Subject: Arc welding robot on its own stand

We build welding cells for small fabricators and sell them through about forty dealers. We need a six-axis arc welding robot that arrives complete with torch, wire feeder and wire reel, on a stand that a crane can set down. We expect to sell 1,200 a year.

It must carry 4 kg at a reach of 1,411 mm, with the load's centre up to 100 mm beyond the tool flange and 60 mm off its axis. Some dealers fit their own feeder, so allow 10 kg of equipment behind the elbow. It should repeat within ±0.1 mm at the flange, swing round at least 300°, and turn its three main axes at 180°/s and its wrist axes at 360°/s or more.

Welding is at 350 A, 60% duty, with 1.2 mm wire from 15 kg spools (270 mm across, 50.5 mm bore). Our fixtures are crowded with clamps, so the torch's supply must stay close to the arm. Expect spatter, grinding dust and 0 to 45 °C.

Some things are fixed. The cabinet takes three-phase 200 V. The arm must also fit our older plinths, which have four M16 bolts on a 250 mm square. Tools use six M5 screws on a 58 mm circle with a 34 mm pilot. ISO 10218-1 applies.

The stand may take up 1.15 m square of floor, and everything with a full spool may weigh 450 kg. It can be anchored on site. A dealer's fitter has hand tools only: he must be able to change the torch neck and any backup battery, and find the axes' zero again.

Our aim is a factory cost of €9,500, without cabinet and welding supply.

## Design

## What the stretched arm asks

The worst static case is the whole arm level. I estimate 19 kg for the lower arm, 20 for the elbow with a 3.5 kg feeder, 9 for the forearm and 4.5 for the wrist with torch. With the 4 kg load and a 10 kg feeder, J2 must hold about 385 N m and J3 about 100. J4 and J5 carry the load at 0.26 m: 39 N × 0.26 m = 10 N m, plus 2.5 for the wrist itself.

Reach is split as 150 mm from waist to shoulder, 560 to the elbow, and 701 on the diagonal to the wrist centre (680 along, 170 up). Stand and base put the shoulder 725 mm above the floor.

## Where the cable, the arm and the last motor go

| Choice | Taken | Alternative, and why it loses |
|---|---|---|
| Torch cable | Through forearm and flange | Outside: a loop of 90 mm bend radius is 180 mm wide and sweeps the clamps as J4 rolls |
| Lower arm | On one side, on the reducers' own bearings | Fork: it must span 220 mm from the arm's face to the back of the J2 motor, and needs a second cheek and bearing. The cost aim rules it out |
| J6 motor | In a can behind the torch | In the forearm with bevel gears last: 0.05 mm of play at 25 mm radius gives 0.16 mm at the contact tip, 81 mm off the axis |
| Turret | Ductile iron | Aluminium: lighter, but J2 never lifts the turret and its mass lies near J1, so the saving buys little |

With J6's reducer last, the play of its gears is divided: 0.12 / 37 / 30 × 81 = 0.009 mm at the contact tip.

## Six drives

| Axis | Needs, N m | Motor × ratio, before losses | Rated / peak, N m | Reducer rating, N m |
|---|---|---|---|---|
| J1 | inertia only | 2.4 × 115.4 = 277 | 220 / 660 | 490 |
| J2 | 385 | 3.8 × 153 = 581 | 412 / 1,020 | 412 |
| J3 | 100 | 1.6 × 121 = 194 | 150 / 410 | 167 |
| J4 | 13 | 0.32 × 70 = 22 | 15.5 / 46 | 22 |
| J5 | 13 | 0.32 × 70.8 = 23 | 15.5 / 34 | 16 |
| J6 | 39 × 0.06 = 2.3 | 0.32 × 48.3 = 15 | 10.5 / 27 | 15 |

J1 turns about 50 kg m² when stretched. Its peak torque gives 660 / 50 = 13 rad/s², so it reaches 210°/s in 0.3 s. At 5,000 rpm the slowest main axis, J2, could do 30,000 / 153 = 196°/s, and the slowest wrist axis 424°/s.

At 121:1 J2's motor would hold only 390 N m, which a 10 kg feeder and the first half kilogram of cable use up. At 153:1 it holds about 390 × 153 / 121 = 493, so the reducer sets J2's rating.

J1 to J3 use cycloidal reducers whose angular contact bearings carry the links. The wrist uses strain wave units with crossed roller bearings. J4's bearing sees about 83 N m of tilt against 258.

## A one-sided arm and its stops

The lower arm stands about 170 mm beside the forearm's plane. When it lies level, the links beyond it twist it by roughly 37 kg × 9.81 × 0.17 = 62 N m. An open channel is soft in torsion, so the middle is cored as a closed box between the hose clamps.

J1 stops on a 20 mm steel pin at 170 mm radius. Peak torque gives 3.9 kN, which bends the pin to 77 MPa. J2 uses a block on two spigots, which keep the push of about 9 kN off its screws. J3 has two pins. All this is the motors' push alone. At 210°/s the stretched arm also brings J1's pin 50 × 3.67² / 2 = 337 J, far too much for its 4 mm of urethane: J1 needs a damper, whose stroke may use some of the 40° of swing to spare, and the stops of J2 and J3 need the same sum. The model below has neither this damper nor the conduit's way along the lower arm that the last table asks for; its release waits for both, and for the sums on J2 and J3.

The feeder's 5 mm shelf sees 100 N × 106 mm / 333 mm³ = 32 MPa at rest. Hard starts multiply that, so it is of S355.

## Metal and process at 1,200 a year

| Pieces | Material | Process, and what it asks |
|---|---|---|
| Base; turret | Cast iron; ductile iron | Sand cast with cores, milled; 2° draft, 3 mm stock |
| Lower arm, elbow, forearm, wrist castings | A356 | Sand cast, milled |
| Domed covers, belt cover, gearbox cover | A356 | Gravity die cast, machined |
| Skid, pedestal | S235 | Cut and welded; pedestal top faced afterwards |
| Panels, covers, brackets | S235; feeder bracket S355 | Laser cut, one bend at most |
| Spur gears | 16MnCr5 | Hobbed, case hardened, bore or pilot ground |
| Cable tubes of J1, J4 and J6 | C45 | Turned; seal tracks hardened and ground |
| J5 tube, pulleys, motor can | 6061-T6 | Turned; the pulleys' teeth cut |
| Torch mount, nut cover | Phenolic laminate | Turned; they insulate live metal |
| Neck, nozzle; collar, nut, tip holder | Copper; brass | Neck bent, the rest turned |

Sand casting keeps tooling cheap at this volume and puts cavities where billets would need long milling. That also serves the cost aim.

Motors with brakes and encoders, reducers, bearings, seals, feeder, shock sensor, clamps and connectors are bought.

## Current, gas and wires through moving joints

350 A at 60% duty heats like 271 A. Three 16 mm² leads share it at 5.6 A/mm². They run with the gas hose and wire liner in an 18 mm package, through J6, where the way is nowhere under 23 mm. A swivel in the shock sensor keeps J6 from twisting the package. A split bush in the wrist arm separates the other motions: J4 twists the 433 mm behind it, and J5 bends the 475 mm before it.

The motor harness lies in a greased coil in the base. Its 1,240 mm share J1's turn, at 137° a metre. It then crosses J2 and J3 in hose, and climbs inside the lower arm between them, to a junction box at the elbow. J5 winds the J6 motor's lead like a clock spring.

The reel stands on the turret and turns with J1.

## Building it, and opening it again

The turret is built upside down with the J1 reducer, then the base is screwed on and the unit stood on the pedestal. J1 motor, J2 drive, lower arm and the finished elbow follow. The wrist is built on a bench and joined to the forearm tube. The motors' harnesses go in before the belt cover, the elbow's hood and the turret's side cover are closed, and torch and reel last. Silicone sealant fills the gaps round the wires into the belt room before its cover closes. That cover and the turret's are bedded on liquid gasket, which is renewed whenever they are opened.

The connector panel draws out on service loops, so the encoders' backup cell can be changed with the encoders' 5 V on and the motors' supply off. A hand nut frees the torch neck, and an index pin lets it return one way only. Each joint has two reamed holes that take a two-pin gauge only at zero. Three gauges with sliding pins, which the model doesn't have yet, are to come with each robot: 6 mm pins 65 mm apart for J1 to J3, 4 mm pins 34 mm apart for J4 and J5, and 4 mm pins 28 mm apart for J6.

## Check against the brief

| Target | Verdict |
|---|---|
| 4 kg, 1,411 mm | Reach met; the load is to be confirmed by weighing: with the fitted feeder J2 needs about 355 of 412 N m, on estimated masses and before the cables' weight |
| 10 kg behind the elbow | To be confirmed by weighing: J2 then needs 385 N m before the cables' weight, and 0.5 kg of cable at 1 m adds 5. Its reducer's 412 N m leaves only 22 for more cable and for errors in the masses, so it must give way to a larger one if weighing uses these up; the bracket's fatigue is open |
| ±0.1 mm | To be tested. J1's gears alone allow 0.24 / 78 / 32.54 × 1,563 = 0.15 mm, or ±0.07, at the stretched flange |
| 300° swing | Met: 340° |
| 180 and 360°/s | Met: at least 190, and at least 420 |
| 350 A, 60%; wire and spool | Spool and wire fit; heating to be tested |
| Supply close to the arm | Met along the forearm; a short arch over the wrist is exposed, and its slack at the ends of J5 is to be tested. Missed behind the arm, where the wire's conduit loops about 1 m out from the elbow: it must be led along the lower arm. The feeder's inlet faces back, so a bend will still stand out there; its size, the slack at J2 and J3 and the wire's drag are to be worked out |
| Spatter, dust, 0 to 45 °C | Connector panel and elbow box have gaskets, and the turret's cover and the belt cover are bedded on liquid gasket. Dust could still reach the belt along the wires that enter its room from the torch cable's way and through J5, so sealant fills the gaps round them; to be tested. The temperature range isn't shown yet: the heating of the closed-in J5 and J6 motors at 45 °C and the grease's drag at 0 °C are to be worked out |
| 200 V, plinth, tool flange | Met: three-phase 200 V motors; four 18 mm holes for M16 on a 250 mm square; six M5 threads on a 58 mm circle round a 34 mm pilot |
| ISO 10218-1 | Not yet met: there are six brakes and stops on J1 to J3, but J1's is too weak at full speed; the rest is to be assessed |
| 1.15 m square | Met: 1,030 mm over the feet |
| 450 kg | Met: about 404 kg, partly estimated |
| Lift by crane | Four M20 threads in the deck take eyebolts. The 16 mm plate alone would grip only about half of their 30 mm of thread, so 18 mm nuts are welded under it, each held by a bolt through both so that the thread runs on: 16 + 18 = 34 mm. The lift and the slings' clearance to the arm are to be tested |
| Hand-tool service | Provided for, except that the zero gauges for the box are still to be drawn; to be tested with a dealer |
| €9,500 | Not costed; the parts and work must be priced at 1,200 a year before release. The one-sided arm and sand castings serve it |

Two other weak spots remain. The torch cable takes 155° of twist where I estimate 145° for a long life, so it is a wear part. This stays open: before release, either J4's limits come down to 145° each way or a twist test sets when the cable is changed. And the skid must be anchored before the arm runs: I estimate that a J2 hard stop asks 1,500 to 2,100 N m of it, enough to lift the rear feet. The deck's four lifting threads pass M16 anchors for this.

design.py (build123d, millimetres) builds the pieces and their assembly, and ends with product, the parts list, where each made piece names the folder of its shop programs. Part 1 of 6:

FILE: design.py
"""Six-axis arc welding robot, 4 kg, 1,411 mm reach, with its torch cable inside the forearm, on a pedestal and skid."""
import math
from bisect import bisect
from collections import namedtuple
from functools import cache
from itertools import accumulate

from build123d import *


# ---------------------------------------------------------------- axes
SHOULDER_OUT, SHOULDER_HIGH = 150, 390  # J2 from J1 and from the mounting face
LOWER_ARM = 560  # J2 to J3
ELBOW_RISE = 170  # J3 to J4
FOREARM = 680  # J3 to the wrist centre, along J4
FLANGE_DROP = 152  # wrist centre to the tool flange
WAIST_POSE = 4

# ---------------------------------------------------------------- shop sizes
DRAFT = 2
SLOPE = math.tan(math.radians(DRAFT))
STOCK = 3  # left on cast faces that are machined
PLAY = 0.04  # a spigot is so much under its H7 seat
SEAT_OVER = 0.05  # a seat too large for the boring head is milled, and so much wider
LEAD_IN, EDGE_BREAK = 0.5, 0.3
PITCH = {3: 0.5, 4: 0.7, 5: 0.8, 6: 1, 8: 1.25, 10: 1.5, 12: 1.75, 16: 2, 20: 2.5}  # ISO 261
CLEAR = {3: 3.4, 4: 4.5, 5: 5.5, 6: 6.6, 8: 9, 10: 11, 16: 18}  # ISO 273
SINK = {3: 6.5, 4: 8, 5: 10, 6: 11, 8: 15, 10: 18, 16: 34}  # counterbores and spot faces
CAP_HEAD = {3: (5.5, 2.5), 4: (7, 3), 5: (8.5, 4), 6: (10, 5), 8: (13, 6), 10: (16, 8), 16: (24, 14)}  # ISO 4762: head, key
DRILL_POINT = 140
DOME = [(0, 0), (0.3, 0.12), (0.6, 0.27), (0.82, 0.45), (0.95, 0.7), (1, 1)]  # a domed cover: part of its height, part of the way from rim to crown
COVER_GRIP, NICHE = 18, 11  # its screws' heads lie so high, in niches so wide

# ---------------------------------------------------------------- skid and pedestal
SKID, SKID_HIGH, PLATE = 1000, 160, 16
RAIL_WIDE, RAIL_HIGH, RAIL_WALL, RAIL_CORNER = 60, 120, 4, 8
RAIL_LOW = SKID_HIGH - PLATE - RAIL_HIGH
CROSS_RAIL_AT = 100
VENT = 6
FOOT_PLATE, FOOT_CORNER, FOOT_PROUD, FOOT_THICK = 100, 12, 15, 12  # a steel plate under each corner, on a hard rubber sole
SOLE = RAIL_LOW - FOOT_THICK
# The skid is lifted by four DIN 580 eyebolts. On site four M16 floor anchors take their place and hold it down; the threads' cores of 17.5 clear them (ISO 273).
LIFTING_EYES, EYE_THREAD, EYE_NUT = 800, 20, 18  # the square of those threads, their size, and the height of the nuts that carry them on under the deck
PEDESTAL_HIGH, PEDESTAL_FOOT, PEDESTAL_BOLTS = 175, 360, 300
COLUMN, COLUMN_WALL, COLUMN_CORNER = 250, 8, 28
PEDESTAL_TOP, PEDESTAL_STOCK, PEDESTAL_BAND = 24, 1, 60  # the band on which the base stands is faced after welding
COLUMN_LONG = PEDESTAL_HIGH - PLATE - PEDESTAL_TOP

# ---------------------------------------------------------------- base (z = 0 on the mounting face)
BASE_FOOT, BASE_CORNER, BASE_FOOT_HIGH, BASE_BOLTS = 300, 30, 20, 250
BASE_R, BASE_HIGH, BASE_WELL_R = 143, 110, 120
BASE_DECK = (58, 74)
BASE_CELLAR_R, CELLAR_PLATE, CELLAR_RECESS = 116, (260, 2), 7  # the harness lies coiled round J1 here, on a plate that closes the base
BOX_BACK, BOX_WIDE, BOX_HIGH, BOX_WALL = -240, 196, 108, 12
J1_SEAT = 76
STOP_BLOCK, STOP_BLOCK_LOW = (-194, -120, -30, 48, 8), 64  # under the box's roof, for the J1 stop pin and the trunk bracket
DECK_EARTH, BASE_EARTH, LOCK_WASHER = (-460, 100), (-215, 55), (6.4, 11, 0.7)  # M6 earth terminals, washers to DIN 6798
BOX_WINDOW = (-76, 76, 18, 90, 6)
PANEL_SPAN, PANEL, GASKET, GASKET_FITTED = (-91, 91, 3, 105, 6), 3, 1.5, 1.25

# ---------------------------------------------------------------- turret (z = 0 on its underside)
TURRET_UP = 112
J2_UP = SHOULDER_HIGH - TURRET_UP
TURRET_PARTING = -34
ROUND = (2.2, 1.9)
# rows: z, back, front, right, left, fullness
TURRET_RIM = [(-STOCK, -148, 148, -143, 152, ROUND), (14, -148, 148, -143, 152, ROUND), (20, -145, 145, -140, 149, ROUND), (28, -124, 126, -122, 130, ROUND)]
TURRET_HUMP = [(8, -138, 138, -126, 142, ROUND), (30, -132, 134, -121, 138, ROUND), (48, -121, 127, -115, 131, ROUND), (63, -107, 113, -102, 116, ROUND),
               (76, -66, 72, -80, 70, ROUND)]
TURRET_COLUMN = [(12, -112, 122, -92, 52, 3), (24, -116, 146, -101, 57, 4), (36, -117, 172, -107, 58, 5.5), (60, -114, 185, -109, 54, 6), (110, -90, 201, -109, 40, 6),
                 (160, -36, 220, -108, 16, 5.6), (210, 26, 240, -106, -12, 5), (262, 56, 247, -104, -27, 5)]
TURRET_WALL, TURRET_FLOOR = 12, 72
SIDE_COVER = [(-44, 50, 22), (82, 50, 22), (80, 95, 24), (8, 98, 40), (-34, 100, 32)]  # x, z, radius of each corner of its rim
SIDE_CROWN = [(-26, 58, 14), (48, 60, 16), (58, 98, 16), (8, 102, 22), (-20, 98, 18)]
SIDE_PAD = [(-80, 44, 16), *SIDE_COVER[1:], (-80, 76, 16)]  # under the cover and the cable bracket
SIDE_RAMP = [(-80, 44, 15), (128, 66, 26), (132, 112, 30), (20, 108, 44), (-30, 100, 32), (-80, 76, 15)]  # where that pad runs out into the column
SIDE_WINDOW = (-52, 6, 52, 116, 22)
LEAD_OUTLET = (100, 126, 46)  # x, z and face of the boss where the J1 and J2 leads come out
SIDE_FACE, SIDE_ROOT, SIDE_DEEP, COVER_WALL = -124, -98, 58, 5
SHOULDER_R, ELBOW_R = 104, 81
DRUM_FACE, REDUCER_SEAT, REDUCER_FLOOR, MOTOR_FACE = -110, -73, -47, -24  # y at J2 and J3

# ---------------------------------------------------------------- lower arm (origin on J2)
ARM_FACE, ARM_LUG_FACE, ARM_PARTING, ARM_HUB, ARM_OUTSIDE = -112, -113.5, -139, -145, -203
ARM_PILOT = 3
ARM_ROWS = [(-25, -90, 90, -143, -118, 4), (25, -92, 92, -155, -117, 4.5), (70, -82, 82, -181, -119, 5), (118, -69, 69, -206, -124, (4, 6.5)),
            (170, -63, 63, -208, -129, (3, 6.5)), (280, -61, 61, -208, -131, (3, 6.5)), (420, -60, 60, -207, -129, (3, 6.5)), (475, -62, 62, -186, -122, 5),
            (530, -68, 68, -156, -118, 4.5), (578, -68, 68, -143, -118, 4)]
CHANNEL, CHANNEL_FLOOR = 76, -142
ARM_COVER = (116, 426, 96, 4)  # from, to, width, thickness
ARM_BOX, ARM_BOX_WALL = (202, 340), 9  # between the clamps the channel is a cored box, which makes the arm stiff in torsion
ARM_CLAMPS, ARM_CLAMP_SEAT = (176, 366), -146
ARM_WELD_CLAMPS = (215, 360)
HUB_COVERS, HUB_COVER_THICK = (124, 92), 2  # over the screws of J2 and J3, where the hoses sweep past

# ---------------------------------------------------------------- elbow (origin on J3)
ELBOW_PARTING = -36
J4_MODULE, J4_TEETH = 1, (55, 77)
J4_MOTOR_ANGLE = -30
J4_MOTOR = tuple(J4_MODULE * sum(J4_TEETH) / 2 * f(math.radians(J4_MOTOR_ANGLE)) for f in (math.cos, math.sin))  # y, z from J4
GEARBOX = [(0, 0, 64), (ELBOW_PARTING, 34, 32), (ELBOW_PARTING, -48, 32), (*J4_MOTOR, 44)]  # y, z from J4, radius
GEARBOX_LONG, GEARBOX_COVER = 72, 10
# The gear case swells from its cover and closes round J4: x, radius of its upper corner, z of its lower one, and the pinion's lobe
GEARBOX_BELLY = [(8, 30, -64, (62, -42, 49)), (28, 24, -76, (67, -48, 52)), (50, 18, -80, (68, -49, 52)), (66, 14, -79, (67, -48, 47)), (GEARBOX_LONG + STOCK, 12, -72, (62, -44, 36))]
ELBOW_NECK = [(-30, -56, 70, -104, -28, 5), (15, -62, 88, -109, -27, 6), (60, -44, 97, -109, -21, 6), (92, 3, 89, -109, 12, 6), (125, 6, 78, -106, 30, 5), (150, 10, 66, -96, 20, 4)]
HOSE_BOSS = (36, 122, -124)  # x and z of the elbow's hose clamp, and the rim of the junction box on which it stands
# Corners about that clamp: the hood's rim and crown, and the casting's head on its way from the parting to that rim
HOOD, HOOD_CROWN = [(-26, -6, 14), (26, -6, 14), (0, 60, 40), (-22, 82, 18)], [(-13, -1, 9), (11, -1, 9), (0, 34, 20), (-11, 44, 11)]
ELBOW_HEAD = [(ELBOW_PARTING, [(-28.5, -50, 14), (29.5, -50, 14), (31.5, 102, 11), (-36.5, 107, 6)]), (-66, [(-28, -44, 14), (28.5, -44, 14), (22, 91, 20), (-32, 101, 10)]),
              (-98, [(-27, -24, 14), (27, -24, 14), (7, 72, 34), (-26, 91, 15)])]
HOOD_DEEP, HOOD_WALL = 58, 4
HOOD_SCREWS, HOOD_COLUMN = [(31, 22), (-27, 86), (-31, 22)], 13
ELBOW_HOLLOW, ELBOW_HOLLOW_SPAN = [(-86, -52, 10), (-86, -90, 10), (-30, -90, 10), (66, -47, 41), (30, 0, 20)], (24, 62)  # y, z from J4, radius; its ends along x
JUNCTION_FLOOR, JUNCTION_WELL = -72, [(-24, 24, 8), (24, 24, 8), (0, 60, 32)]
WIRE_LINE = 3.5  # the welding wire runs so far left of J4, which leaves the wrist's harness its own way through the bore
GUIDE_PIPE, GUIDE_SEAT = (22, 25, 150), 10  # bore, outside, length; its seat on the feeder
GLAND, GLAND_SEAT, GLAND_HOLE = (40, 58, 17), (-6, -100, 178), 32  # the cable entry in the box's back: its size, its place, the plugs' way

# ---------------------------------------------------------------- forearm (tube: x from J3; wrist arm: origin at the wrist centre)
TUBE_FROM, TUBE_TO, TUBE_R, TUBE_BORE = 86, 385, 46, 70
FLARE_R, FLARE_FLANGE, FLARE_LONG = 62, 12, 62
COLLAR, COLLAR_THICK, COLLAR_BOLTS = 102, 10, 86
DRIVER_WAY = 44  # the collar's edges are relieved so wide, for a straight driver on the flare's screws
ROOT = TUBE_TO - FOREARM
WRIST_ARM = [(ROOT + 11, -45, 10), (-222, -25, 30), (-146, -79, -50), (0, 0, 39), (-225, 25, 30), (ROOT + 11, 45, 10)]  # x, z, radius
WRIST_ARM_IN, BELT_FACE, BELT_COVER_DEEP, BELT_COVER_GRIP = -42, -84, 24, 19
BELT_FLOOR, BELT_WALL, J5_SEAT = -68, 6, -61
# y, front, half height, radius of the front corners
WRIST_ROOT = [(BELT_FACE - STOCK, -196, 53, 25), (-52, -200, 53, 22), (-35, -206, 53, 18), (-12, -212, 53, 15), (15, -217, 53, 14), (38, -220, 53, 14), (52, -225, 50, 14)]
TORCH_WAY = (-28, 28, 3, 44, 14)  # y and z of the torch cable's way through the root
WAY_BUSH, WAY_BUSH_AT, WAY_SCREW = (19, 40, 20), (-283, 8, 23), (6, 10)  # a split bush grips that cable here, so J4 only twists it and J5 only bends it
J5_MOTOR = (-252, -25)
J5_ROOM = (-283, -228, -47, -3, 5)  # x and z of the J5 motor's room

# ---------------------------------------------------------------- wrist (origin at its centre)
J6_MODULE, J6_TEETH = 1, (46, 74)
J6_MOTOR = -J6_MODULE * sum(J6_TEETH) / 2
CASE_LOW, CASE_ROOF, CASE_TOP, CASE_R = -144, -113, -111, 51  # the top is the motor's seat
WRIST_CASE, MOTOR_BOSS_R, SEAL_BOSS = [(0, 0, CASE_R), (J6_MOTOR, 0, 34)], 34, (28, -107)
J6_SEAT, J6_GEAR_ROOM, J6_SEAL_AT = -124.5, -116.8, -113.5  # z of the reducer's seat, of the roof over the gear, of the tube's seal
J6_RING, J6_RING_AT, J6_RING_GROOVE = (89, 1.5), -132, (92.3, 2)  # the O-ring round the reducer, below the pinion's pocket
BUSH_SEAT, BUSH_FACE, BUSH_PAD_R = 32, -105, 23  # the guide bush's bore, and its spot face in a pad on the seal boss
BUSH_LAND, BUSH_RELIEF = 1.8, 33.4  # the length of that bore, and the room under it for the bush's barb
CHEEK, CHEEK_R = (-40, -24), 31
J5_TUBE_SIZE, J5_TUBE_ENDS, J5_TUBE_SCREW = (8, 12), (-27, -90), (4, 6)  # bore and outside, y of its ends, its set screw in the cheek
CAN_R, CAN_WALL, CAN_LONG = 33, 2, 103

# ---------------------------------------------------------------- drives
Servo = namedtuple("Servo", "face pilot circle screw flange long shaft shaft_long")
J1_SERVO = Servo(80, 70, 90, 6, 8, 140, 19, 36)
J2_SERVO = Servo(100, 95, 115, 8, 10, 132, 19, 36)
J3_SERVO = Servo(80, 70, 90, 6, 8, 115, 19, 36)
WRIST_SERVO = Servo(40, 30, 46, 4, 5, 86, 8, 20)
SERVO_PILOT, KEY, KEY_PROUD, SHAFT_FLAT = 2.5, 6, 2.5, 0.5  # key to DIN 6885
KEYWAY = J1_SERVO.shaft / 2 + KEY_PROUD + 0.3
Cycloid = namedtuple("Cycloid", "outside spigot flange circle count screw output out_circle out_count out_screw")
J1_CYCLOID = Cycloid(222, 182, 18, 208, 8, 8, 140, 112, 8, 10)
J2_CYCLOID = Cycloid(190, 160, 24, 175, 16, 8, 130, 104, 12, 10)
J3_CYCLOID = Cycloid(145, 124, 24, 135, 12, 6, 100, 76, 8, 8)
Wave = namedtuple("Wave", "outside flange circle count screw output out_circle out_count out_screw bore")
J4_WAVE = Wave(110, 15, 99, 8, 5, 84, 62, 8, 5, 42)
J5_WAVE = Wave(66, 14, 59, 8, 3, 50, 36, 6, 4, 13)
J6_WAVE = Wave(90, 14, 84, 6, 3, 64, 46, 6, 4, 29)
J4_SEAT, J4_SPIGOT, J4_OUTPUT = 52, 88, 76  # x of its flange, its spigot's diameter, x of its output face
J1_MODULE, J1_TEETH = 2, (22, 78)
J1_MOTOR = J1_MODULE * sum(J1_TEETH) / 2
J1_GEARS = (36, 48)  # z of the teeth
J1_BEARING, J1_BEARING_AT = (70, 90, 10), 51  # 6814
J1_RELIEF = (84, 1)  # the shoulder touches the outer ring only
J1_SEAL_AT = J1_BEARING_AT + J1_BEARING[2] + J1_RELIEF[1]
BACKLASH = 0.06  # of the module, off each tooth; every spur pair runs ahead of its reducer, which divides the play
BELT_PITCH, BELT_WIDE, BELT_BACK, BELT_LINE, BELT_TOOTH, PULLEY_TEETH = 3, 9, 1.3, 0.38, 1.2, (24, 34)  # HTD 3M
IDLER, IDLER_AT = 14, (-211, -26)
MOTOR_FLANGE, MOTOR_FLANGE_PILOT = 10, 50  # under the J6 motor
# lip seals: bore, outside, width; the two at J6 are thin-section types
J1_TUBE_SEAL, J4_SEAL, J6_SEAL, FLANGE_SEAL = (55, 68, 8), (40, 52, 7), (28, 35, 4), (J6_WAVE.output, 72, 4)
DOWEL, SMALL_DOWEL, INDEX_PIN = (8, 16), (4, 10), (3, 8)  # sizes to ISO 2338
DOWEL_POSITION, DIAMOND_PLAY = 0.02, 0.03  # the zone for paired dowel holes; a diamond pin's lands are so much under their H7 hole
RING_LEAD = {"lead": 1.2, "slope": 30}  # the ramp on which a reducer's O-ring enters its seat
SEAL_LEAD, SEAL_RAMP = {28: 2.5, 40: 3, 55: 4}, 1.5  # ISO 6194: a shaft's end starts so much under its size; the ramp is 1.5 times as long, 18 degrees
BLANKING_PLUG = (8, 12)  # hole and head
GREASE_WAY, GREASE_RING = 6, (8, 1.5)  # the way through a cycloidal reducer to its output face, and the O-ring round it
J1_GREASE_WAY, ARM_GREASE_WAY = [(0, 62)], [(0, 24)]

# ---------------------------------------------------------------- stops and cable clamps
BUMPER, ELBOW_BUMPER, STOP_HIGH, STOP_SHANK = (28, 20), (24, 16), 25, 32  # sleeve and steel pin
J1_LUG = (182, 24, 26)  # reach, width, height
J2_STOP, STOP_PAD, STOP_SPIGOT = (130, 237.5), (46, 28, 22), (18, 6)  # radius and angle about J2; length, width, screws' spacing
J3_STOPS = (100, (43, 127))  # radius and angles about J3
# The lower arm's stop lugs: the angle from the arm at which the stop meets them, half the stop's width, the reach of the flat face, the heel
J2_LUG, J3_LUG = (55.5, STOP_PAD[1] / 2, 128, (58, 135)), (51, ELBOW_BUMPER[0] / 2, 106, (50, 115))
Clamp = namedtuple("Clamp", "bore centre high screw span long")
HOSE_CLAMP, SADDLE_WALL = Clamp(22, 35, 11, 6, 48, 16), 4
TRUNK_CLAMP = Clamp(13, 18, 30, 5, 28, 20)
WELD_CLAMP = Clamp(19, 12, 26, 4, 28, 12)
CONDUIT_CLAMP = Clamp(11, 53, 62, 6, 30, 22)

# ---------------------------------------------------------------- wire reel, on the turret's left side
SPOOL, SPOOL_WIDE, SPOOL_BORE = 270, 100, 50.5  # S270 to ISO 544
REEL = (-110, 303)
REEL_FACE, REEL_PLATE, REEL_HUB, SPOOL_AT = 143, 10, 50, 17
CONDUIT_END = (-205, 462, 73)  # x, z, lean


# ================================================================ frames and patterns
def up(z, x=0, y=0):
    return Plane((x, y, z), x_dir=(1, 0, 0), z_dir=(0, 0, 1))


def down(z, x=0, y=0):
    return Plane((x, y, z), x_dir=(1, 0, 0), z_dir=(0, 0, -1))


def right(y, x=0, z=0):
    return Plane((x, y, z), x_dir=(1, 0, 0), z_dir=(0, -1, 0))


def left(y, x=0, z=0):
    return Plane((x, y, z), x_dir=(1, 0, 0), z_dir=(0, 1, 0))


def front(x, y=0, z=0):
    return Plane((x, y, z), x_dir=(0, 1, 0), z_dir=(1, 0, 0))


def back(x, y=0, z=0):
    return Plane((x, y, z), x_dir=(0, 1, 0), z_dir=(-1, 0, 0))


def polar(r, angle, x=0, y=0):
    return x + r * math.cos(math.radians(angle)), y + r * math.sin(math.radians(angle))


def ring(circle, count, first=None):
    """Points on a bolt circle; they straddle the x axis unless the first one's angle is given."""
    return [polar(circle / 2, (180 / count if first is None else first) + 360 * k / count) for k in range(count)]


def four(long, wide=None, x=0, y=0):
    return [(x + u * long / 2, y + v * (wide or long) / 2) for u, v in ((1, 1), (-1, 1), (-1, -1), (1, -1))]


def oblong(x0, x1, y0, y1, r):
    return [(x0 + r, y0 + r, r), (x1 - r, y0 + r, r), (x1 - r, y1 - r, r), (x0 + r, y1 - r, r)]


def square(side, r):
    return oblong(-side / 2, side / 2, -side / 2, side / 2, r)


def flipped(points):
    """The same points or corners as seen from the opposite face."""
    return [(p[0], -p[1], *p[2:]) for p in reversed(points)]


def places(plane, points=((0, 0),), lift=0):
    return [plane.location * Pos(x, y, lift) for x, y in points]


def band(bore, outside, z0, z1):
    """The profile of a plain ring."""
    return [(bore / 2, z0), (outside / 2, z0), (outside / 2, z1), (bore / 2, z1)]


CENTRE = [(0, 0)]
STAND = Rot(0, 0, -WAIST_POSE)
BASE = STAND * Pos(0, 0, SKID_HIGH + PEDESTAL_HIGH)
TURRET = Pos(0, 0, SKID_HIGH + PEDESTAL_HIGH + TURRET_UP)
ARM = TURRET * Pos(SHOULDER_OUT, 0, J2_UP)
ELBOW = ARM * Pos(0, 0, LOWER_ARM)
ROLL = ELBOW * Pos(0, 0, ELBOW_RISE)
WRIST = ROLL * Pos(FOREARM, 0, 0)

# Machined features. Each lies on a plane whose normal points out of the metal.
Facing = namedtuple("Facing", "plane span high corner", defaults=(STOCK + 1, 1))  # an open face
Pocket = namedtuple("Pocket", "plane span high corner")  # a floor between walls
Seat = namedtuple("Seat", "plane d depth at lead above slope", defaults=(CENTRE, LEAD_IN, 0, 45))  # a bored seat with its lead-in
Groove = namedtuple("Groove", "plane d wide")  # inside a seat, half its width to each side of the plane
Holes = namedtuple("Holes", "plane at d depth kind above", defaults=("drill", 0))  # kind: drill, tap, ream, hand ream or sink


# ================================================================ sketches and features
def tangents(corners):
    """The straight stretches of an outline that runs anticlockwise round circles (x, y, radius); a negative radius is a hollow corner."""
    lines = []
    for (x0, y0, r0), (x1, y1, r1) in zip(corners, corners[1:] + corners[:1]):
        a = math.atan2(y1 - y0, x1 - x0) - math.acos((r0 - r1) / math.hypot(x1 - x0, y1 - y0))
        lines.append(((x0 + r0 * math.cos(a), y0 + r0 * math.sin(a)), (x1 + r1 * math.cos(a), y1 + r1 * math.sin(a))))
    return lines


def outline(corners, plane=Plane.XY, grow=0):
    """The face inside that outline, grown all round."""
    lines = tangents([(x, y, r + grow) for x, y, r in corners])
    with BuildSketch(plane) as sketch:
        with BuildLine():
            for (a, b), (c, _) in zip(lines, lines[1:] + lines[:1]):
                Line(a, b)
                TangentArc(b, c, tangent=Vector(b) - Vector(a))
        make_face()
    return sketch.sketch.face()


def drafted(corners, plane, high, edge=0, grow=0, mode=Mode.ADD):
    """An outline raised from the plane with foundry draft, its far edge rounded."""
    with BuildPart() as block:
        extrude(outline(corners, plane, grow), high, dir=plane.z_dir, taper=DRAFT)
        if edge:
            fillet(block.faces().sort_by(Axis(plane.origin, plane.z_dir))[-1].edges(), edge)
    add(block.part, mode=mode)


def domed(rim, crown, plane, high, wall=0):
    """A dome that rises from one outline to a flat crown with as many corners. wall: the room inside it."""
    with BuildPart(mode=Mode.PRIVATE) as dome:
        loft([outline([tuple(u + share * (v - u) for u, v in zip(a, b)) for a, b in zip(rim, crown)], plane.offset(rise * (high - wall)), -wall) for rise, share in DOME])
    return dome.part


def prism(corners, plane, high, grow=0, mode=Mode.ADD):
    extrude(outline(corners, plane, grow), high, dir=plane.z_dir, mode=mode)


def spun(profile, plane=Plane.XY, mode=Mode.ADD):
    """Revolves a profile of (radius, height) about the plane's normal; a third number rounds that corner."""
    with BuildSketch(Plane(plane.origin, x_dir=plane.x_dir, z_dir=-plane.y_dir)) as sketch:
        with BuildLine():
            Polyline(*[p[:2] for p in profile], close=True)
        make_face()
        for r, z, radius in (p for p in profile if len(p) > 2):
            fillet(sketch.vertices().sort_by_distance((r, z, 0))[0], radius)
    revolve(sketch.sketch.faces(), Axis(plane.origin, plane.z_dir), mode=mode)


def rods(plane, points, d, high, mode=Mode.ADD):
    """Round bosses, or plain holes, from the plane along its normal."""
    with BuildSketch(plane) as sketch:
        with Locations(*points):
            Circle(d / 2)
    extrude(sketch.sketch, high, dir=plane.z_dir, mode=mode)


def drilled_depth(hole):
    """A tap needs three pitches of hole under the thread, a machine reamer 2 mm."""
    return hole.depth + {"tap": 3 * PITCH.get(hole.d, 0), "ream": 2, "hand ream": 0.5}.get(hole.kind, 0)


def drill_size(hole):
    return round(hole.d - {"tap": PITCH.get(hole.d, 0), "ream": 0.2, "hand ream": 0.2}.get(hole.kind, 0), 2)


def machine(cuts):
    """Takes the machined faces, seats and holes out of the piece."""
    for cut in cuts:
        if isinstance(cut, (Facing, Pocket)):
            prism(oblong(*cut.span, cut.corner), cut.plane, cut.high, mode=Mode.SUBTRACT)
            continue
        if isinstance(cut, Groove):
            rods(cut.plane.offset(-cut.wide / 2), CENTRE, cut.d, cut.wide, Mode.SUBTRACT)
            continue
        r = cut.d / 2
        if isinstance(cut, Seat):
            mouth = [(r, -cut.lead / math.tan(math.radians(cut.slope))), (r + cut.lead, 0), (r + cut.lead, cut.above)] if cut.lead else [(r, cut.above)]
            profile = [(0, -cut.depth), (r, -cut.depth), *mouth, (0, cut.above)]
        else:
            core, deep = drill_size(cut) / 2, drilled_depth(cut)
            point = 0 if cut.kind == "sink" else core / math.tan(math.radians(DRILL_POINT / 2))
            profile = [(0, -deep - point), (core, -deep), (core, -cut.depth), (r, -cut.depth), (r, cut.above), (0, cut.above)]
        with BuildPart() as cutter:
            spun(list(dict.fromkeys(profile)))
        add([place * cutter.part for place in places(cut.plane, cut.at)], mode=Mode.SUBTRACT)


def section(x, y0, y1, z0, z1, n, mid, slope):
    """The outline across X at x: y0 to y1 wide at height mid, z0 to z1 high. n: 2 an ellipse, 6 nearly square, (above, below). Both halves lean in from mid by the draft."""
    y, half, edges = (y0 + y1) / 2, (y1 - y0) / 2, []
    for high, power in zip((z1 - mid, z0 - mid), n):
        lean = min(slope * abs(high), 0.6 * half)
        turns = [k * math.pi / 400 for k in range(401)]
        rise = [abs(math.sin(t)) ** (2 / power) if 0 < k < 400 else 0 for k, t in enumerate(turns)]
        fine = [Vector(x, y + (half - lean * r) * math.copysign(abs(math.cos(t)) ** (2 / power), math.cos(t)), mid + high * r) for t, r in zip(turns, rise)]
        run = [0, *accumulate((b - a).length for a, b in zip(fine, fine[1:]))]
        spots = [(bisect(run, s := run[-1] * k / 12) - 1, s) for k in range(1, 12)]
        points = [fine[0], *(fine[i] + (fine[i + 1] - fine[i]) * ((s - run[i]) / (run[i + 1] - run[i])) for i, s in spots), fine[-1]]
        ways = [Vector(0, -lean, way * high).normalized() * (run[-1] / 12) for way in (1, -1)]
        edges.append(Edge.make_spline(points, ways, parameters=list(range(13)), scale=False))
    return Wire(edges)


def even(rows, count):
    """Rows at even steps, on curves that pass through the given ones and never overshoot them."""
    flat = [(*r[:5], *(r[5] if isinstance(r[5], tuple) else (r[5], r[5]))) for r in rows]
    steps = [math.hypot(b[0] - a[0], max(abs(v - u) for u, v in zip(a[1:5], b[1:5]))) for a, b in zip(flat, flat[1:])]
    rates = [[(v - u) / h for u, v in zip(a, b)] for a, b, h in zip(flat, flat[1:], steps)]
    slopes = [rates[0], *([2 * p * q / (p + q) if p * q > 0 else 0 for p, q in zip(a, b)] for a, b in zip(rates, rates[1:])), rates[-1]]
    out = []
    for i in range(count):
        s, k = i * sum(steps) / (count - 1), 0
        while k < len(steps) - 1 and s > steps[k]:
            s, k = s - steps[k], k + 1
        t, h = s / steps[k], steps[k]
        r = [(1 + 2 * t) * (1 - t) ** 2 * a + t * (1 - t) ** 2 * h * p + t * t * (3 - 2 * t) * b + t * t * (t - 1) * h * q
             for a, b, p, q in zip(flat[k], flat[k + 1], slopes[k], slopes[k + 1])]
        out.append((*r[:5], (r[5], r[6])))
    return out


def sculpted(rows, parting, wall=0, count=16):
    """A smooth upright solid through rows (z, back, front, right, left, fullness), widest at y = parting. wall: the room inside it."""
    if wall:
        near = [(rows[max(k - 1, 0)], rows[min(k + 1, len(rows) - 1)]) for k in range(len(rows))]
        rows = [(r[0], *(r[i] + wall * math.hypot(1, (b[i] - a[i]) / (b[0] - a[0])) * (1 if i % 2 else -1) for i in range(1, 5)), r[5]) for r, (a, b) in zip(rows, near)]
    return Solid.make_loft([Plane.ZX * section(*r, parting, SLOPE) for r in even(rows, count)])


# ================================================================ hole patterns and machined features
def tapped(plane, points, d, depth):
    return Holes(plane, points, d, depth, "tap")


def passed(plane, points, d, depth):
    return Holes(plane, points, CLEAR[d], depth + 1)


def sunk(plane, points, d, depth, above):
    """Clearance holes whose screws' heads bear on the plane, in counterbores."""
    return [Holes(plane, points, SINK[d], 0, "sink", above), passed(plane, points, d, depth)]


def dowelled(plane, points, dowel):
    return Holes(plane, points, dowel[0], dowel[1] / 2 + 0.5, "ream")


def faced(plane, d, points=CENTRE, high=STOCK + 1):
    return Seat(plane.offset(high), d, high, points, 0)


def servo_seat(plane, servo, thread):
    return [Seat(plane, servo.pilot, SERVO_PILOT + 0.5), tapped(plane, ring(servo.circle, 4), servo.screw, thread)]


def case_screws(reducer):
    return ring(reducer.circle, reducer.count)


def output_screws(reducer):
    return ring(reducer.out_circle, reducer.out_count)


def output_dowel(reducer):
    return [(reducer.out_circle / 2, 0)]


def clamp_screws(clamp, x=0, y=0, angle=0):
    return [polar(clamp.span / 2, angle + turn, x, y) for turn in (0, 180)]


def grease_port(servo):
    return [(0, servo.face / 2 + 11)]


def grease_ring_seat(plane, points):
    return Holes(plane, points, GREASE_RING[0] + 2 * GREASE_RING[1], 0.75 * GREASE_RING[1], "sink")


def zero_holes(d, *planes):
    return [Holes(plane, CENTRE, d, 1.5 * d, "hand ream", 1) for plane in planes]


def drum_cuts(reducer, servo, face, recess, x=0, z=0):
    """The seats of a cycloidal reducer and its motor in a drum, both bored from the reducer's side."""
    seat, motor, wall = right(REDUCER_SEAT, x, z), left(MOTOR_FACE, x, z), MOTOR_FACE - REDUCER_FLOOR
    return [faced(right(DRUM_FACE, x, z), face), Seat(right(DRUM_FACE, x, z), reducer.outside + 3, REDUCER_SEAT - DRUM_FACE),
            Seat(seat, reducer.spigot + SEAT_OVER, REDUCER_FLOOR - REDUCER_SEAT, **RING_LEAD), tapped(seat, case_screws(reducer), reducer.screw, 2 * reducer.screw + 3),
            Seat(right(REDUCER_FLOOR, x, z), servo.pilot, wall + 1), faced(motor, 1.5 * servo.face, high=recess),
            tapped(motor, ring(servo.circle, 4), servo.screw, 17), tapped(motor, grease_port(servo), 8, wall + 3)]


def hub_cuts(reducer, z, head):
    """Pilot, dowel, screws, grease outlet and cover threads of one of the lower arm's hubs."""
    floor, outlet = ARM_FACE - ARM_PILOT, right(HUB_PLUG_SEAT, 0, z)
    return [Seat(left(ARM_FACE, 0, z), reducer.output + SEAT_OVER, ARM_PILOT), dowelled(left(floor, 0, z), output_dowel(reducer), DOWEL),
            faced(right(floor - head, 0, z), SINK[reducer.out_screw], output_screws(reducer), 16), passed(right(floor - head, 0, z), output_screws(reducer), reducer.out_screw, head),
            faced(outlet, SINK[8], ARM_GREASE_WAY), tapped(outlet, ARM_GREASE_WAY, 8, 13), Holes(left(floor, 0, z), flipped(ARM_GREASE_WAY), GREASE_WAY, 11),
            grease_ring_seat(left(floor, 0, z), flipped(ARM_GREASE_WAY)), tapped(right(CHANNEL_FLOOR, 0, z), HUB_COVER_SCREWS, 4, 10)]


# Places of screws, plugs, stops and clamps
HUB_GRIP, BASE_GRIP, BASE_BOLT_SEAT = 16, 15, BASE_FOOT_HIGH - 2
J1_BUMPER, J1_BUMPER_SEAT = [(-169, 22)], BOX_HIGH - 2
J2_STOP_SCREWS = [polar(J2_STOP[0] + way * STOP_PAD[2] / 2, J2_STOP[1]) for way in (-1, 1)]
J3_BUMPERS = [polar(J3_STOPS[0], angle) for angle in J3_STOPS[1]]
PANEL_SCREWS = [*four(168, 84, 0, 54), (0, 9), (0, 99)]
TRUNK_SHELF, TRUNK_CLAMP_AT, TRUNK_SCREWS = 56, -146, [(-12, 78), (12, 78)]
SIDE_SCREWS = [(-52, 42), (89, 43), (93, 80), (-8, 125)]
SIDE_CLAMP = (52, 103, -19)  # x, z, lean
SIDE_WELD_CLAMPS = [(-14, 62, -60), (16, 102, -20)]
BRACKET_SCREWS = [(-82, 52), (-82, 76)]
HOOD_CLAMP, SHELF_TIE = (-1, 30), (-156, -30)
GLAND_FACE, GLAND_SCREWS = back(*GLAND_SEAT), [(0, -23), (0, 23)]
CELLAR_SCREWS, HUB_COVER_SCREWS = ring(248, 3, 0), ring(48, 3, 30)
ARM_COVER_SCREWS = [(x, z) for x in (-42.5, 42.5) for z in (ARM_COVER[0] + 16, sum(ARM_COVER[:2]) / 2, ARM_COVER[1] - 16)]
GEARBOX_SCREWS = [(-48, 48), (26, 47), (-58, 0), (-46, -70), (14, -71), polar(38, 20, *J4_MOTOR)]
GEARBOX_DOWELS = [(-52, 24), (48, 18)]
FEEDER_BRACKET_SCREWS = [(-50, -42), (-22, -42), (10, -42)]
REEL_SCREWS = [(-36, 33), (36, 33), (21, 60), (-21, 60)]
HARNESS_SCREWS = [(14, 87), (24, 87)], [(-11, 2), (-1, 2)]
# Grease goes in on one side of each cycloidal reducer and out on the other; at J1 the lower port is in the base
J1_GREASE, J1_DRAIN, HUB_PLUG_SEAT = [(0, -52)], left(139, 0, sum(BASE_DECK) / 2), CHANNEL_FLOOR + 2
J4_GREASE, J4_DRAIN = [(-12, 32)], left(105, 11, ELBOW_RISE - 42)  # in the cover, and in the side of the pinion's lobe
J6_GREASE = [(left(CASE_R - 5), [(-14, 120)]), (left(32), [(J6_MOTOR - 3, 120)])]
EYE_SEAT = up(J2_UP + SHOULDER_R - 1, SHOULDER_OUT, -39)  # for an M12 eyebolt
FLARE_FLAT = 48
FLARE_SCREWS = [*four(28, 108), *four(108, 28)]
FLARE_DOWEL = [polar(50, 45)]
COLLAR_DOWELS = [(-41, 0), (41, 0)]
BELT_COVER_SCREWS = [(ROOT + 8, 47), (ROOT + 8, -47), (-205, 47), (-168, -29), (-120, 42), (-95, -26), (-42, 36), (-42, -30)]
MOTOR_PLATE_SCREWS = [(-265, 6), (-239, 6)]
J6_LEAD_HOLE, COIL_POST = (-266, 28), (-64, -4)  # the J6 plugs lie in a trough under the belt, and the lead comes up inside its loop to a post
COIL_SPACER = 6  # on that post: the coil's last turn lies over its first
WRIST_TIES = [right(BELT_FLOOR - 2, -215, 28), right(BELT_FACE, *COIL_POST)]
J5_TUBE_LOCK = back(-CHEEK_R - 1, sum(CHEEK) / 2)
CHEEK_PILOT, CHEEK_GRIP = 2, 9
MOTOR_FLANGE_SCREWS = [polar(28, angle) for angle in (60, 120, 240, 300)]
FLANGE_SCREWS, FLANGE_DOWEL, J6_GEAR_SCREWS = ring(58, 6), [(-29, 0)], ring(36, 6)
J6_OUTPUT_SCREWS, J6_OUTPUT_DOWEL = ring(J6_WAVE.out_circle, J6_WAVE.out_count, 45), [polar(J6_WAVE.out_circle / 2, 15)]

# Zeroing holes, one on each side of every joint's seam: a two-pin gauge drops in only at the joint's zero
BASE_ZERO = zero_holes(6, front(BASE_R - 1, 0, 56))
TURRET_ZERO = zero_holes(6, front(146, 0, 9), front(SHOULDER_OUT + SHOULDER_R + 1, -62, J2_UP))
ARM_ZERO = zero_holes(6, front(SHOULDER_R, -127), front(ELBOW_R, -127, LOWER_ARM))
ELBOW_ZERO = zero_holes(6, front(ELBOW_R + 1, -62)) + zero_holes(4, up(ELBOW_RISE + GEARBOX[0][2], 46))
J4_FLANGE_ZERO = zero_holes(4, left(FLARE_R, 0, 6))
WRIST_ARM_ZERO = zero_holes(4, front(38.5, -66))
WRIST_ZERO = zero_holes(4, front(CHEEK_R, -32), front(CASE_R - 1, 0, -120))
TOOL_FLANGE_R = 37.5
TOOL_FLANGE_ZERO = zero_holes(4, front(TOOL_FLANGE_R, 0, 4))

# Tooling holes, by which the castings are screwed to their fixtures
BASE_TOOLING = passed(up(BASE_DECK[1]), ring(204, 4), 6, BASE_DECK[1] - BASE_DECK[0])
TURRET_TOOLING = passed(down(0), flipped([(-140, TURRET_PARTING), (-99, 96), (99, 96)]), 5, 25)
ARM_TOOLING = passed(right(CHANNEL_FLOOR), [(0, 146), (0, 396)], 5, 18)
ELBOW_TOOLING = Holes(left(MOTOR_FACE + STOCK), flipped(case_screws(J3_CYCLOID)[1::3]), 6 - PITCH[6], MOTOR_FACE + 2 * STOCK - REDUCER_SEAT + 1)

BASE_CUTS = [
    Facing(down(0), (BOX_BACK - 10, BASE_FOOT / 2 + 2, -BASE_FOOT / 2 - 2, BASE_FOOT / 2 + 2), 7),
    Seat(down(0), CELLAR_PLATE[0] + 2, CELLAR_RECESS, lead=0), tapped(down(CELLAR_RECESS), CELLAR_SCREWS, 4, 10),
    *sunk(down(J1_SEAT - BASE_GRIP), output_screws(J1_CYCLOID), 10, BASE_GRIP, 5),
    grease_ring_seat(up(J1_SEAT), J1_GREASE_WAY), Holes(up(J1_SEAT), J1_GREASE_WAY, GREASE_WAY, 10),
    Holes(J1_DRAIN, CENTRE, SINK[8], 0, "sink", 4), Holes(J1_DRAIN, CENTRE, 8 - PITCH[8], 78), tapped(J1_DRAIN, CENTRE, 8, 13),
    faced(up(J1_SEAT + 4), 170), Seat(up(J1_SEAT + 4), J1_CYCLOID.output + SEAT_OVER, 4), Seat(up(J1_SEAT), 72, 4), dowelled(up(J1_SEAT), output_dowel(J1_CYCLOID), DOWEL),
    passed(down(0), four(BASE_BOLTS), 16, BASE_FOOT_HIGH), Holes(up(BASE_BOLT_SEAT), four(BASE_BOLTS), SINK[16], 0, "sink", 4),
    Holes(up(J1_BUMPER_SEAT), J1_BUMPER, BUMPER[0] + 4, 0, "sink", 3), Holes(up(J1_BUMPER_SEAT), J1_BUMPER, BUMPER[1], STOP_SHANK + 1, "ream"),
    tapped(up(BOX_HIGH), [BASE_EARTH], 6, BOX_WALL + 2),
    Facing(back(BOX_BACK), (-BOX_WIDE / 2 - 4, BOX_WIDE / 2 + 4, -BOX_HIGH - 2, 2), 8), tapped(back(BOX_BACK), flipped(PANEL_SCREWS), 5, 11)]
STOP_BLOCK_CUTS = [tapped(back(STOP_BLOCK[0]), flipped(TRUNK_SCREWS), 6, 10)]

TURRET_CUTS = [
    Facing(down(0), (-152, J1_LUG[0] + 4, -155, 155)),
    Seat(down(0), J1_CYCLOID.spigot + SEAT_OVER, 28, **RING_LEAD), Seat(down(28), 168, J1_BEARING_AT - 28, lead=0), Seat(down(J1_BEARING_AT), J1_BEARING[1], J1_BEARING[2]),
    Seat(down(J1_BEARING_AT + J1_BEARING[2]), *J1_RELIEF, lead=0), Seat(down(J1_SEAL_AT), J1_TUBE_SEAL[1], J1_TUBE_SEAL[2]), Seat(down(TURRET_FLOOR - 4), J1_TUBE_SEAL[0] + 3, 7, lead=0),
    tapped(down(0), case_screws(J1_CYCLOID), 8, 19), TURRET_TOOLING,
    *drum_cuts(J2_CYCLOID, J2_SERVO, 2 * SHOULDER_R + 8, 20, SHOULDER_OUT, J2_UP),
    faced(right(DRUM_FACE, SHOULDER_OUT, J2_UP), 64, [polar(*J2_STOP)]), Seat(right(DRUM_FACE, SHOULDER_OUT, J2_UP), STOP_SPIGOT[0], STOP_SPIGOT[1] + 0.5, J2_STOP_SCREWS),
    tapped(right(DRUM_FACE + STOP_SPIGOT[1] + 0.5, SHOULDER_OUT, J2_UP), J2_STOP_SCREWS, 10, 18), faced(EYE_SEAT, 32), tapped(EYE_SEAT, CENTRE, 12, 24),
    Pocket(right(SIDE_FACE), (-112, 126, 22, 154), STOCK + 12, 10),
    tapped(right(SIDE_FACE), SIDE_SCREWS, 5, 16), tapped(right(SIDE_FACE), clamp_screws(HOSE_CLAMP, *SIDE_CLAMP) + BRACKET_SCREWS, 6, 16),
    tapped(right(SIDE_FACE), HARNESS_SCREWS[0], 4, 18),
    faced(left(LEAD_OUTLET[2], *LEAD_OUTLET[:2]), 52), Seat(left(LEAD_OUTLET[2], *LEAD_OUTLET[:2]), 32, 34),
    Facing(left(REEL_FACE), (-70, 70, -82, 6), 10), tapped(left(REEL_FACE), J1_GREASE, 8, 20), tapped(left(REEL_FACE), flipped(REEL_SCREWS), 8, 17),
    Pocket(up(TURRET_FLOOR), (-60, 60, 58, 160), 9, 10), *servo_seat(up(TURRET_FLOOR, 0, J1_MOTOR), J1_SERVO, 14),
    Seat(up(TURRET_FLOOR - SERVO_PILOT, 0, J1_MOTOR), 54, 43, lead=0)]

SIDE_COVER_CUTS = [
    Facing(left(SIDE_FACE), (-70, 108, -142, -24)),
    passed(right(SIDE_FACE - COVER_GRIP), SIDE_SCREWS, 5, COVER_GRIP),
    tapped(right(SIDE_FACE - SIDE_DEEP), [p for c in SIDE_WELD_CLAMPS for p in clamp_screws(WELD_CLAMP, *c)], 4, 11)]

LOWER_ARM_CUTS = [
    *[faced(left(ARM_FACE, 0, z), 2 * r) for r, z in ((SHOULDER_R + 1, 0), (ELBOW_R + 1, LOWER_ARM))],
    *hub_cuts(J2_CYCLOID, 0, HUB_GRIP), *hub_cuts(J3_CYCLOID, LOWER_ARM, HUB_GRIP),
    Pocket(right(ARM_OUTSIDE), (-64, 64, 90, 460), 6, 10), tapped(right(ARM_OUTSIDE), ARM_COVER_SCREWS, 4, 10),
    passed(right(ARM_OUTSIDE), clamp_screws(WELD_CLAMP, 0, ARM_WELD_CLAMPS[0]), 5, 1),  # room for the screws' tips
    *[Pocket(right(ARM_CLAMP_SEAT, 0, z), (-35, 35, -22, 22), STOCK + 1, 8) for z in ARM_CLAMPS],
    tapped(right(ARM_CLAMP_SEAT), [p for z in ARM_CLAMPS for p in clamp_screws(HOSE_CLAMP, 0, z)], 6, 10.5)]

JUNCTION_RIM = right(HOSE_BOSS[2], *HOSE_BOSS[:2])

ELBOW_CUTS = [
    *drum_cuts(J3_CYCLOID, J3_SERVO, 2 * ELBOW_R + 8, 8),
    faced(right(DRUM_FACE), 56, [(0.94 * u, 0.94 * v) for u, v in J3_BUMPERS]), Holes(right(DRUM_FACE), J3_BUMPERS, ELBOW_BUMPER[1], STOP_SHANK + 1, "ream"),
    Facing(JUNCTION_RIM, (-64, 64, -24, 104)), tapped(JUNCTION_RIM, clamp_screws(HOSE_CLAMP), 6, 16), tapped(JUNCTION_RIM, HOOD_SCREWS, 5, 15),
    Pocket(GLAND_FACE, (-38, 38, -42, 42), 5, 10), Seat(GLAND_FACE, GLAND_HOLE, 14), tapped(GLAND_FACE, GLAND_SCREWS, 4, 13),
    faced(front(GEARBOX_LONG, 0, ELBOW_RISE), 2 * FLARE_R + 8, high=16),
    Seat(front(GEARBOX_LONG, 0, ELBOW_RISE), J4_WAVE.outside + 2, GEARBOX_LONG - J4_SEAT), Seat(front(J4_SEAT, 0, ELBOW_RISE), J4_SPIGOT, 30),
    tapped(front(J4_SEAT, 0, ELBOW_RISE), case_screws(J4_WAVE), 5, 12),
    Pocket(back(-34, 0, ELBOW_RISE), (-76, -24, 59, 81), 48, 10),  # the cutter's way past the rear stop's boss
    Pocket(back(-STOCK - 1, 0, ELBOW_RISE), (-76, -28, -72, 81), 7, 10), Pocket(back(0, 0, ELBOW_RISE), (-76, 112, -72, 81), STOCK + 1, 10),
    Pocket(back(0, 0, ELBOW_RISE), (10, 112, 66, 96), STOCK + 1, 10),
    Holes(J4_DRAIN, CENTRE, SINK[6], 0, "sink", 13), tapped(J4_DRAIN, CENTRE, 6, 20),
    Seat(back(0, 0, ELBOW_RISE), 82, 24, lead=0), Seat(back(0, 0, ELBOW_RISE), 66, 17, flipped([J4_MOTOR]), 0),
    dowelled(back(0, 0, ELBOW_RISE), flipped(GEARBOX_DOWELS), SMALL_DOWEL), tapped(back(0, 0, ELBOW_RISE), flipped(GEARBOX_SCREWS), 4, 12)]

GEARBOX_COVER_CUTS = [
    Facing(front(0), (-70, 104, -82, 68)), Seat(front(0), J4_SEAL[1], J4_SEAL[2]), Seat(front(-J4_SEAL[2]), J4_SEAL[0] + 3, 7, lead=0),
    Seat(front(0), WRIST_SERVO.pilot, GEARBOX_COVER + 4, [J4_MOTOR]), passed(front(0), GEARBOX_SCREWS, 4, GEARBOX_COVER + STOCK), dowelled(front(0), GEARBOX_DOWELS, SMALL_DOWEL),
    Facing(back(-GEARBOX_COVER), (-70, 104, -68, 82)),
    tapped(back(-GEARBOX_COVER, *J4_MOTOR), ring(WRIST_SERVO.circle, 4), 4, GEARBOX_COVER + 2),
    tapped(back(-GEARBOX_COVER), flipped(FEEDER_BRACKET_SCREWS + J4_GREASE), 6, GEARBOX_COVER + 3)]

HOOD_CUTS = [Facing(left(0), (-42, 42, -102, 22)), passed(right(-COVER_GRIP), HOOD_SCREWS, 5, COVER_GRIP),
             tapped(right(-HOOD_DEEP), clamp_screws(WELD_CLAMP, *HOOD_CLAMP), 4, 11)]

FOREARM_TUBE_CUTS = [
    Facing(back(TUBE_FROM), (-64, 64, -64, 64)), Seat(back(TUBE_FROM), 80, 3.5),
    passed(back(TUBE_FROM), FLARE_SCREWS, 6, FLARE_FLANGE), dowelled(back(TUBE_FROM), flipped(FLARE_DOWEL), SMALL_DOWEL),
    Facing(front(TUBE_TO), (-54, 54, -54, 54)), passed(front(TUBE_TO), four(COLLAR_BOLTS), 6, COLLAR_THICK + STOCK), dowelled(front(TUBE_TO), COLLAR_DOWELS, SMALL_DOWEL),
    *[Pocket(side, span, high, 10) for side in (up(FLARE_FLAT), down(-FLARE_FLAT), left(FLARE_FLAT), right(-FLARE_FLAT))
      for span, high in (((TUBE_FROM + FLARE_FLANGE, TUBE_FROM + FLARE_LONG + 8, -52, 52), 15), ((TUBE_TO - 26, TUBE_TO + 14, -DRIVER_WAY / 2, DRIVER_WAY / 2), 6))],
    *[Pocket(side, (TUBE_TO - COLLAR_THICK - 10, TUBE_TO - COLLAR_THICK, *span), 20, 3) for side in (up(36), down(-36)) for span in ((34, 58), (-58, -34))]]

WRIST_ARM_CUTS = [
    Facing(right(BELT_FACE), (ROOT - 7, 42, -57, 57)), tapped(right(BELT_FACE), BELT_COVER_SCREWS, 3, 9),
    Pocket(right(BELT_FLOOR), (-280, -224, -47, 15), 3, 3), Holes(right(BELT_FLOOR), [IDLER_AT], 18, 0, "sink", 3), tapped(right(BELT_FLOOR), [IDLER_AT], 5, 10),
    tapped(right(BELT_FLOOR), MOTOR_PLATE_SCREWS, 4, 10), *[tapped(seat, CENTRE, 4, 10) for seat in WRIST_TIES], Holes(right(-35), [J6_LEAD_HOLE], 18, 12),
    Seat(left(WRIST_ARM_IN), J5_WAVE.outside, WRIST_ARM_IN - J5_SEAT), Seat(left(J5_SEAT), 32, 10, lead=0), tapped(left(J5_SEAT), case_screws(J5_WAVE), 3, 11),
    Facing(back(ROOT), (-90, 56, -58, 58), 7), tapped(back(ROOT), four(COLLAR_BOLTS), 6, 14), dowelled(back(ROOT), COLLAR_DOWELS, SMALL_DOWEL),
    tapped(back(ROOT), HARNESS_SCREWS[1], 4, 7.5)]
WAY_SCREW_CUTS = [tapped(up(53, *WAY_BUSH_AT[:2]), CENTRE, WAY_SCREW[0], 11)]

SIGHT_HOLE = right(BELT_FACE - BELT_COVER_DEEP)  # on the axis of J5, over the J6 lead's coil
BELT_COVER_CUTS = [Facing(left(BELT_FACE), (ROOT - 2, 42, -57, 57)), *sunk(right(BELT_FACE - BELT_COVER_GRIP), BELT_COVER_SCREWS, 3, BELT_COVER_GRIP, 6),
                   Holes(SIGHT_HOLE, CENTRE, BLANKING_PLUG[0], 5)]

WRIST_CUTS = [
    Facing(down(CASE_LOW), (-98, 54, -54, 54)), Seat(down(CASE_LOW), J6_WAVE.outside, J6_SEAT - CASE_LOW), tapped(down(J6_SEAT), case_screws(J6_WAVE), 3, 7.5),
    Seat(down(J6_SEAT), 78, J6_GEAR_ROOM - J6_SEAT, lead=0), Seat(down(J6_GEAR_ROOM), 46, J6_SEAL_AT - J6_GEAR_ROOM, lead=0),
    Seat(down(J6_SEAL_AT), J6_SEAL[1], J6_SEAL[2]), Seat(down(J6_SEAL_AT + J6_SEAL[2]), BUSH_RELIEF, BUSH_FACE - BUSH_LAND - J6_SEAL_AT - J6_SEAL[2], lead=0),
    Seat(down(BUSH_FACE - BUSH_LAND), BUSH_SEAT, 5.5, lead=0.1),
    Groove(down(J6_RING_AT), *J6_RING_GROOVE), Holes(up(BUSH_FACE), CENTRE, BUSH_SEAT + 6, 0, "sink", STOCK),
    faced(up(CASE_TOP, J6_MOTOR), 2 * CAN_R + 3), Seat(up(CASE_TOP, J6_MOTOR), MOTOR_FLANGE_PILOT, 14), tapped(up(CASE_TOP, J6_MOTOR), MOTOR_FLANGE_SCREWS, 3, 8),
    Pocket(right(CHEEK[0]), (-48, 48, CASE_TOP + 5, 42), 7, 10), Seat(right(CHEEK[0]), J5_WAVE.output, CHEEK_PILOT),
    Seat(right(CHEEK[0] + CHEEK_PILOT), J5_TUBE_SIZE[1], J5_TUBE_ENDS[0] - CHEEK[0] - CHEEK_PILOT), Holes(right(J5_TUBE_ENDS[0]), CENTRE, 10, 4),
    dowelled(right(CHEEK[0] + CHEEK_PILOT), output_dowel(J5_WAVE), SMALL_DOWEL),
    *sunk(left(CHEEK[0] + CHEEK_PILOT + CHEEK_GRIP), output_screws(J5_WAVE), 4, CHEEK_GRIP, 7),
    *[cut for plane, at in J6_GREASE for cut in (Holes(plane, at, SINK[6], 0, "sink", 5), tapped(plane, at, 6, 12))]]
J5_LOCK_CUTS = [passed(J5_TUBE_LOCK, CENTRE, J5_TUBE_SCREW[0], 15), tapped(J5_TUBE_LOCK.offset(-16), CENTRE, J5_TUBE_SCREW[0], 12)]


# ================================================================ the links' outer bodies
def drum(r, plane, near, far, edge):
    """A joint's barrel, widest on the plane, reaching near along its normal and far against it."""
    spun([(0, -far), (r - far * SLOPE, -far, edge), (r, 0), (r - near * SLOPE, near), (0, near)], plane)


def boss(plane, points, d, high, mode=Mode.ADD):
    for x, y in points:
        spun([(0, 0), (d / 2, 0), (d / 2 - high * SLOPE, high), (0, high)], Plane(plane.location * Pos(x, y)), mode)


@cache
def base_skin():
    with BuildPart() as skin:
        drafted(square(BASE_FOOT, BASE_CORNER), up(-STOCK), BASE_FOOT_HIGH + STOCK, 5)
        top_r = BASE_R - (BASE_HIGH - BASE_FOOT_HIGH) * SLOPE
        spun([(0, 0), (BASE_R + BASE_FOOT_HIGH * SLOPE, 0), (top_r, BASE_HIGH, 4), (0, BASE_HIGH)])
        drafted(oblong(BOX_BACK - STOCK - 2.8, -60, -BOX_WIDE / 2 - 2, BOX_WIDE / 2 + 2, 12), up(-STOCK), BOX_HIGH + STOCK, 5)
    return skin.part
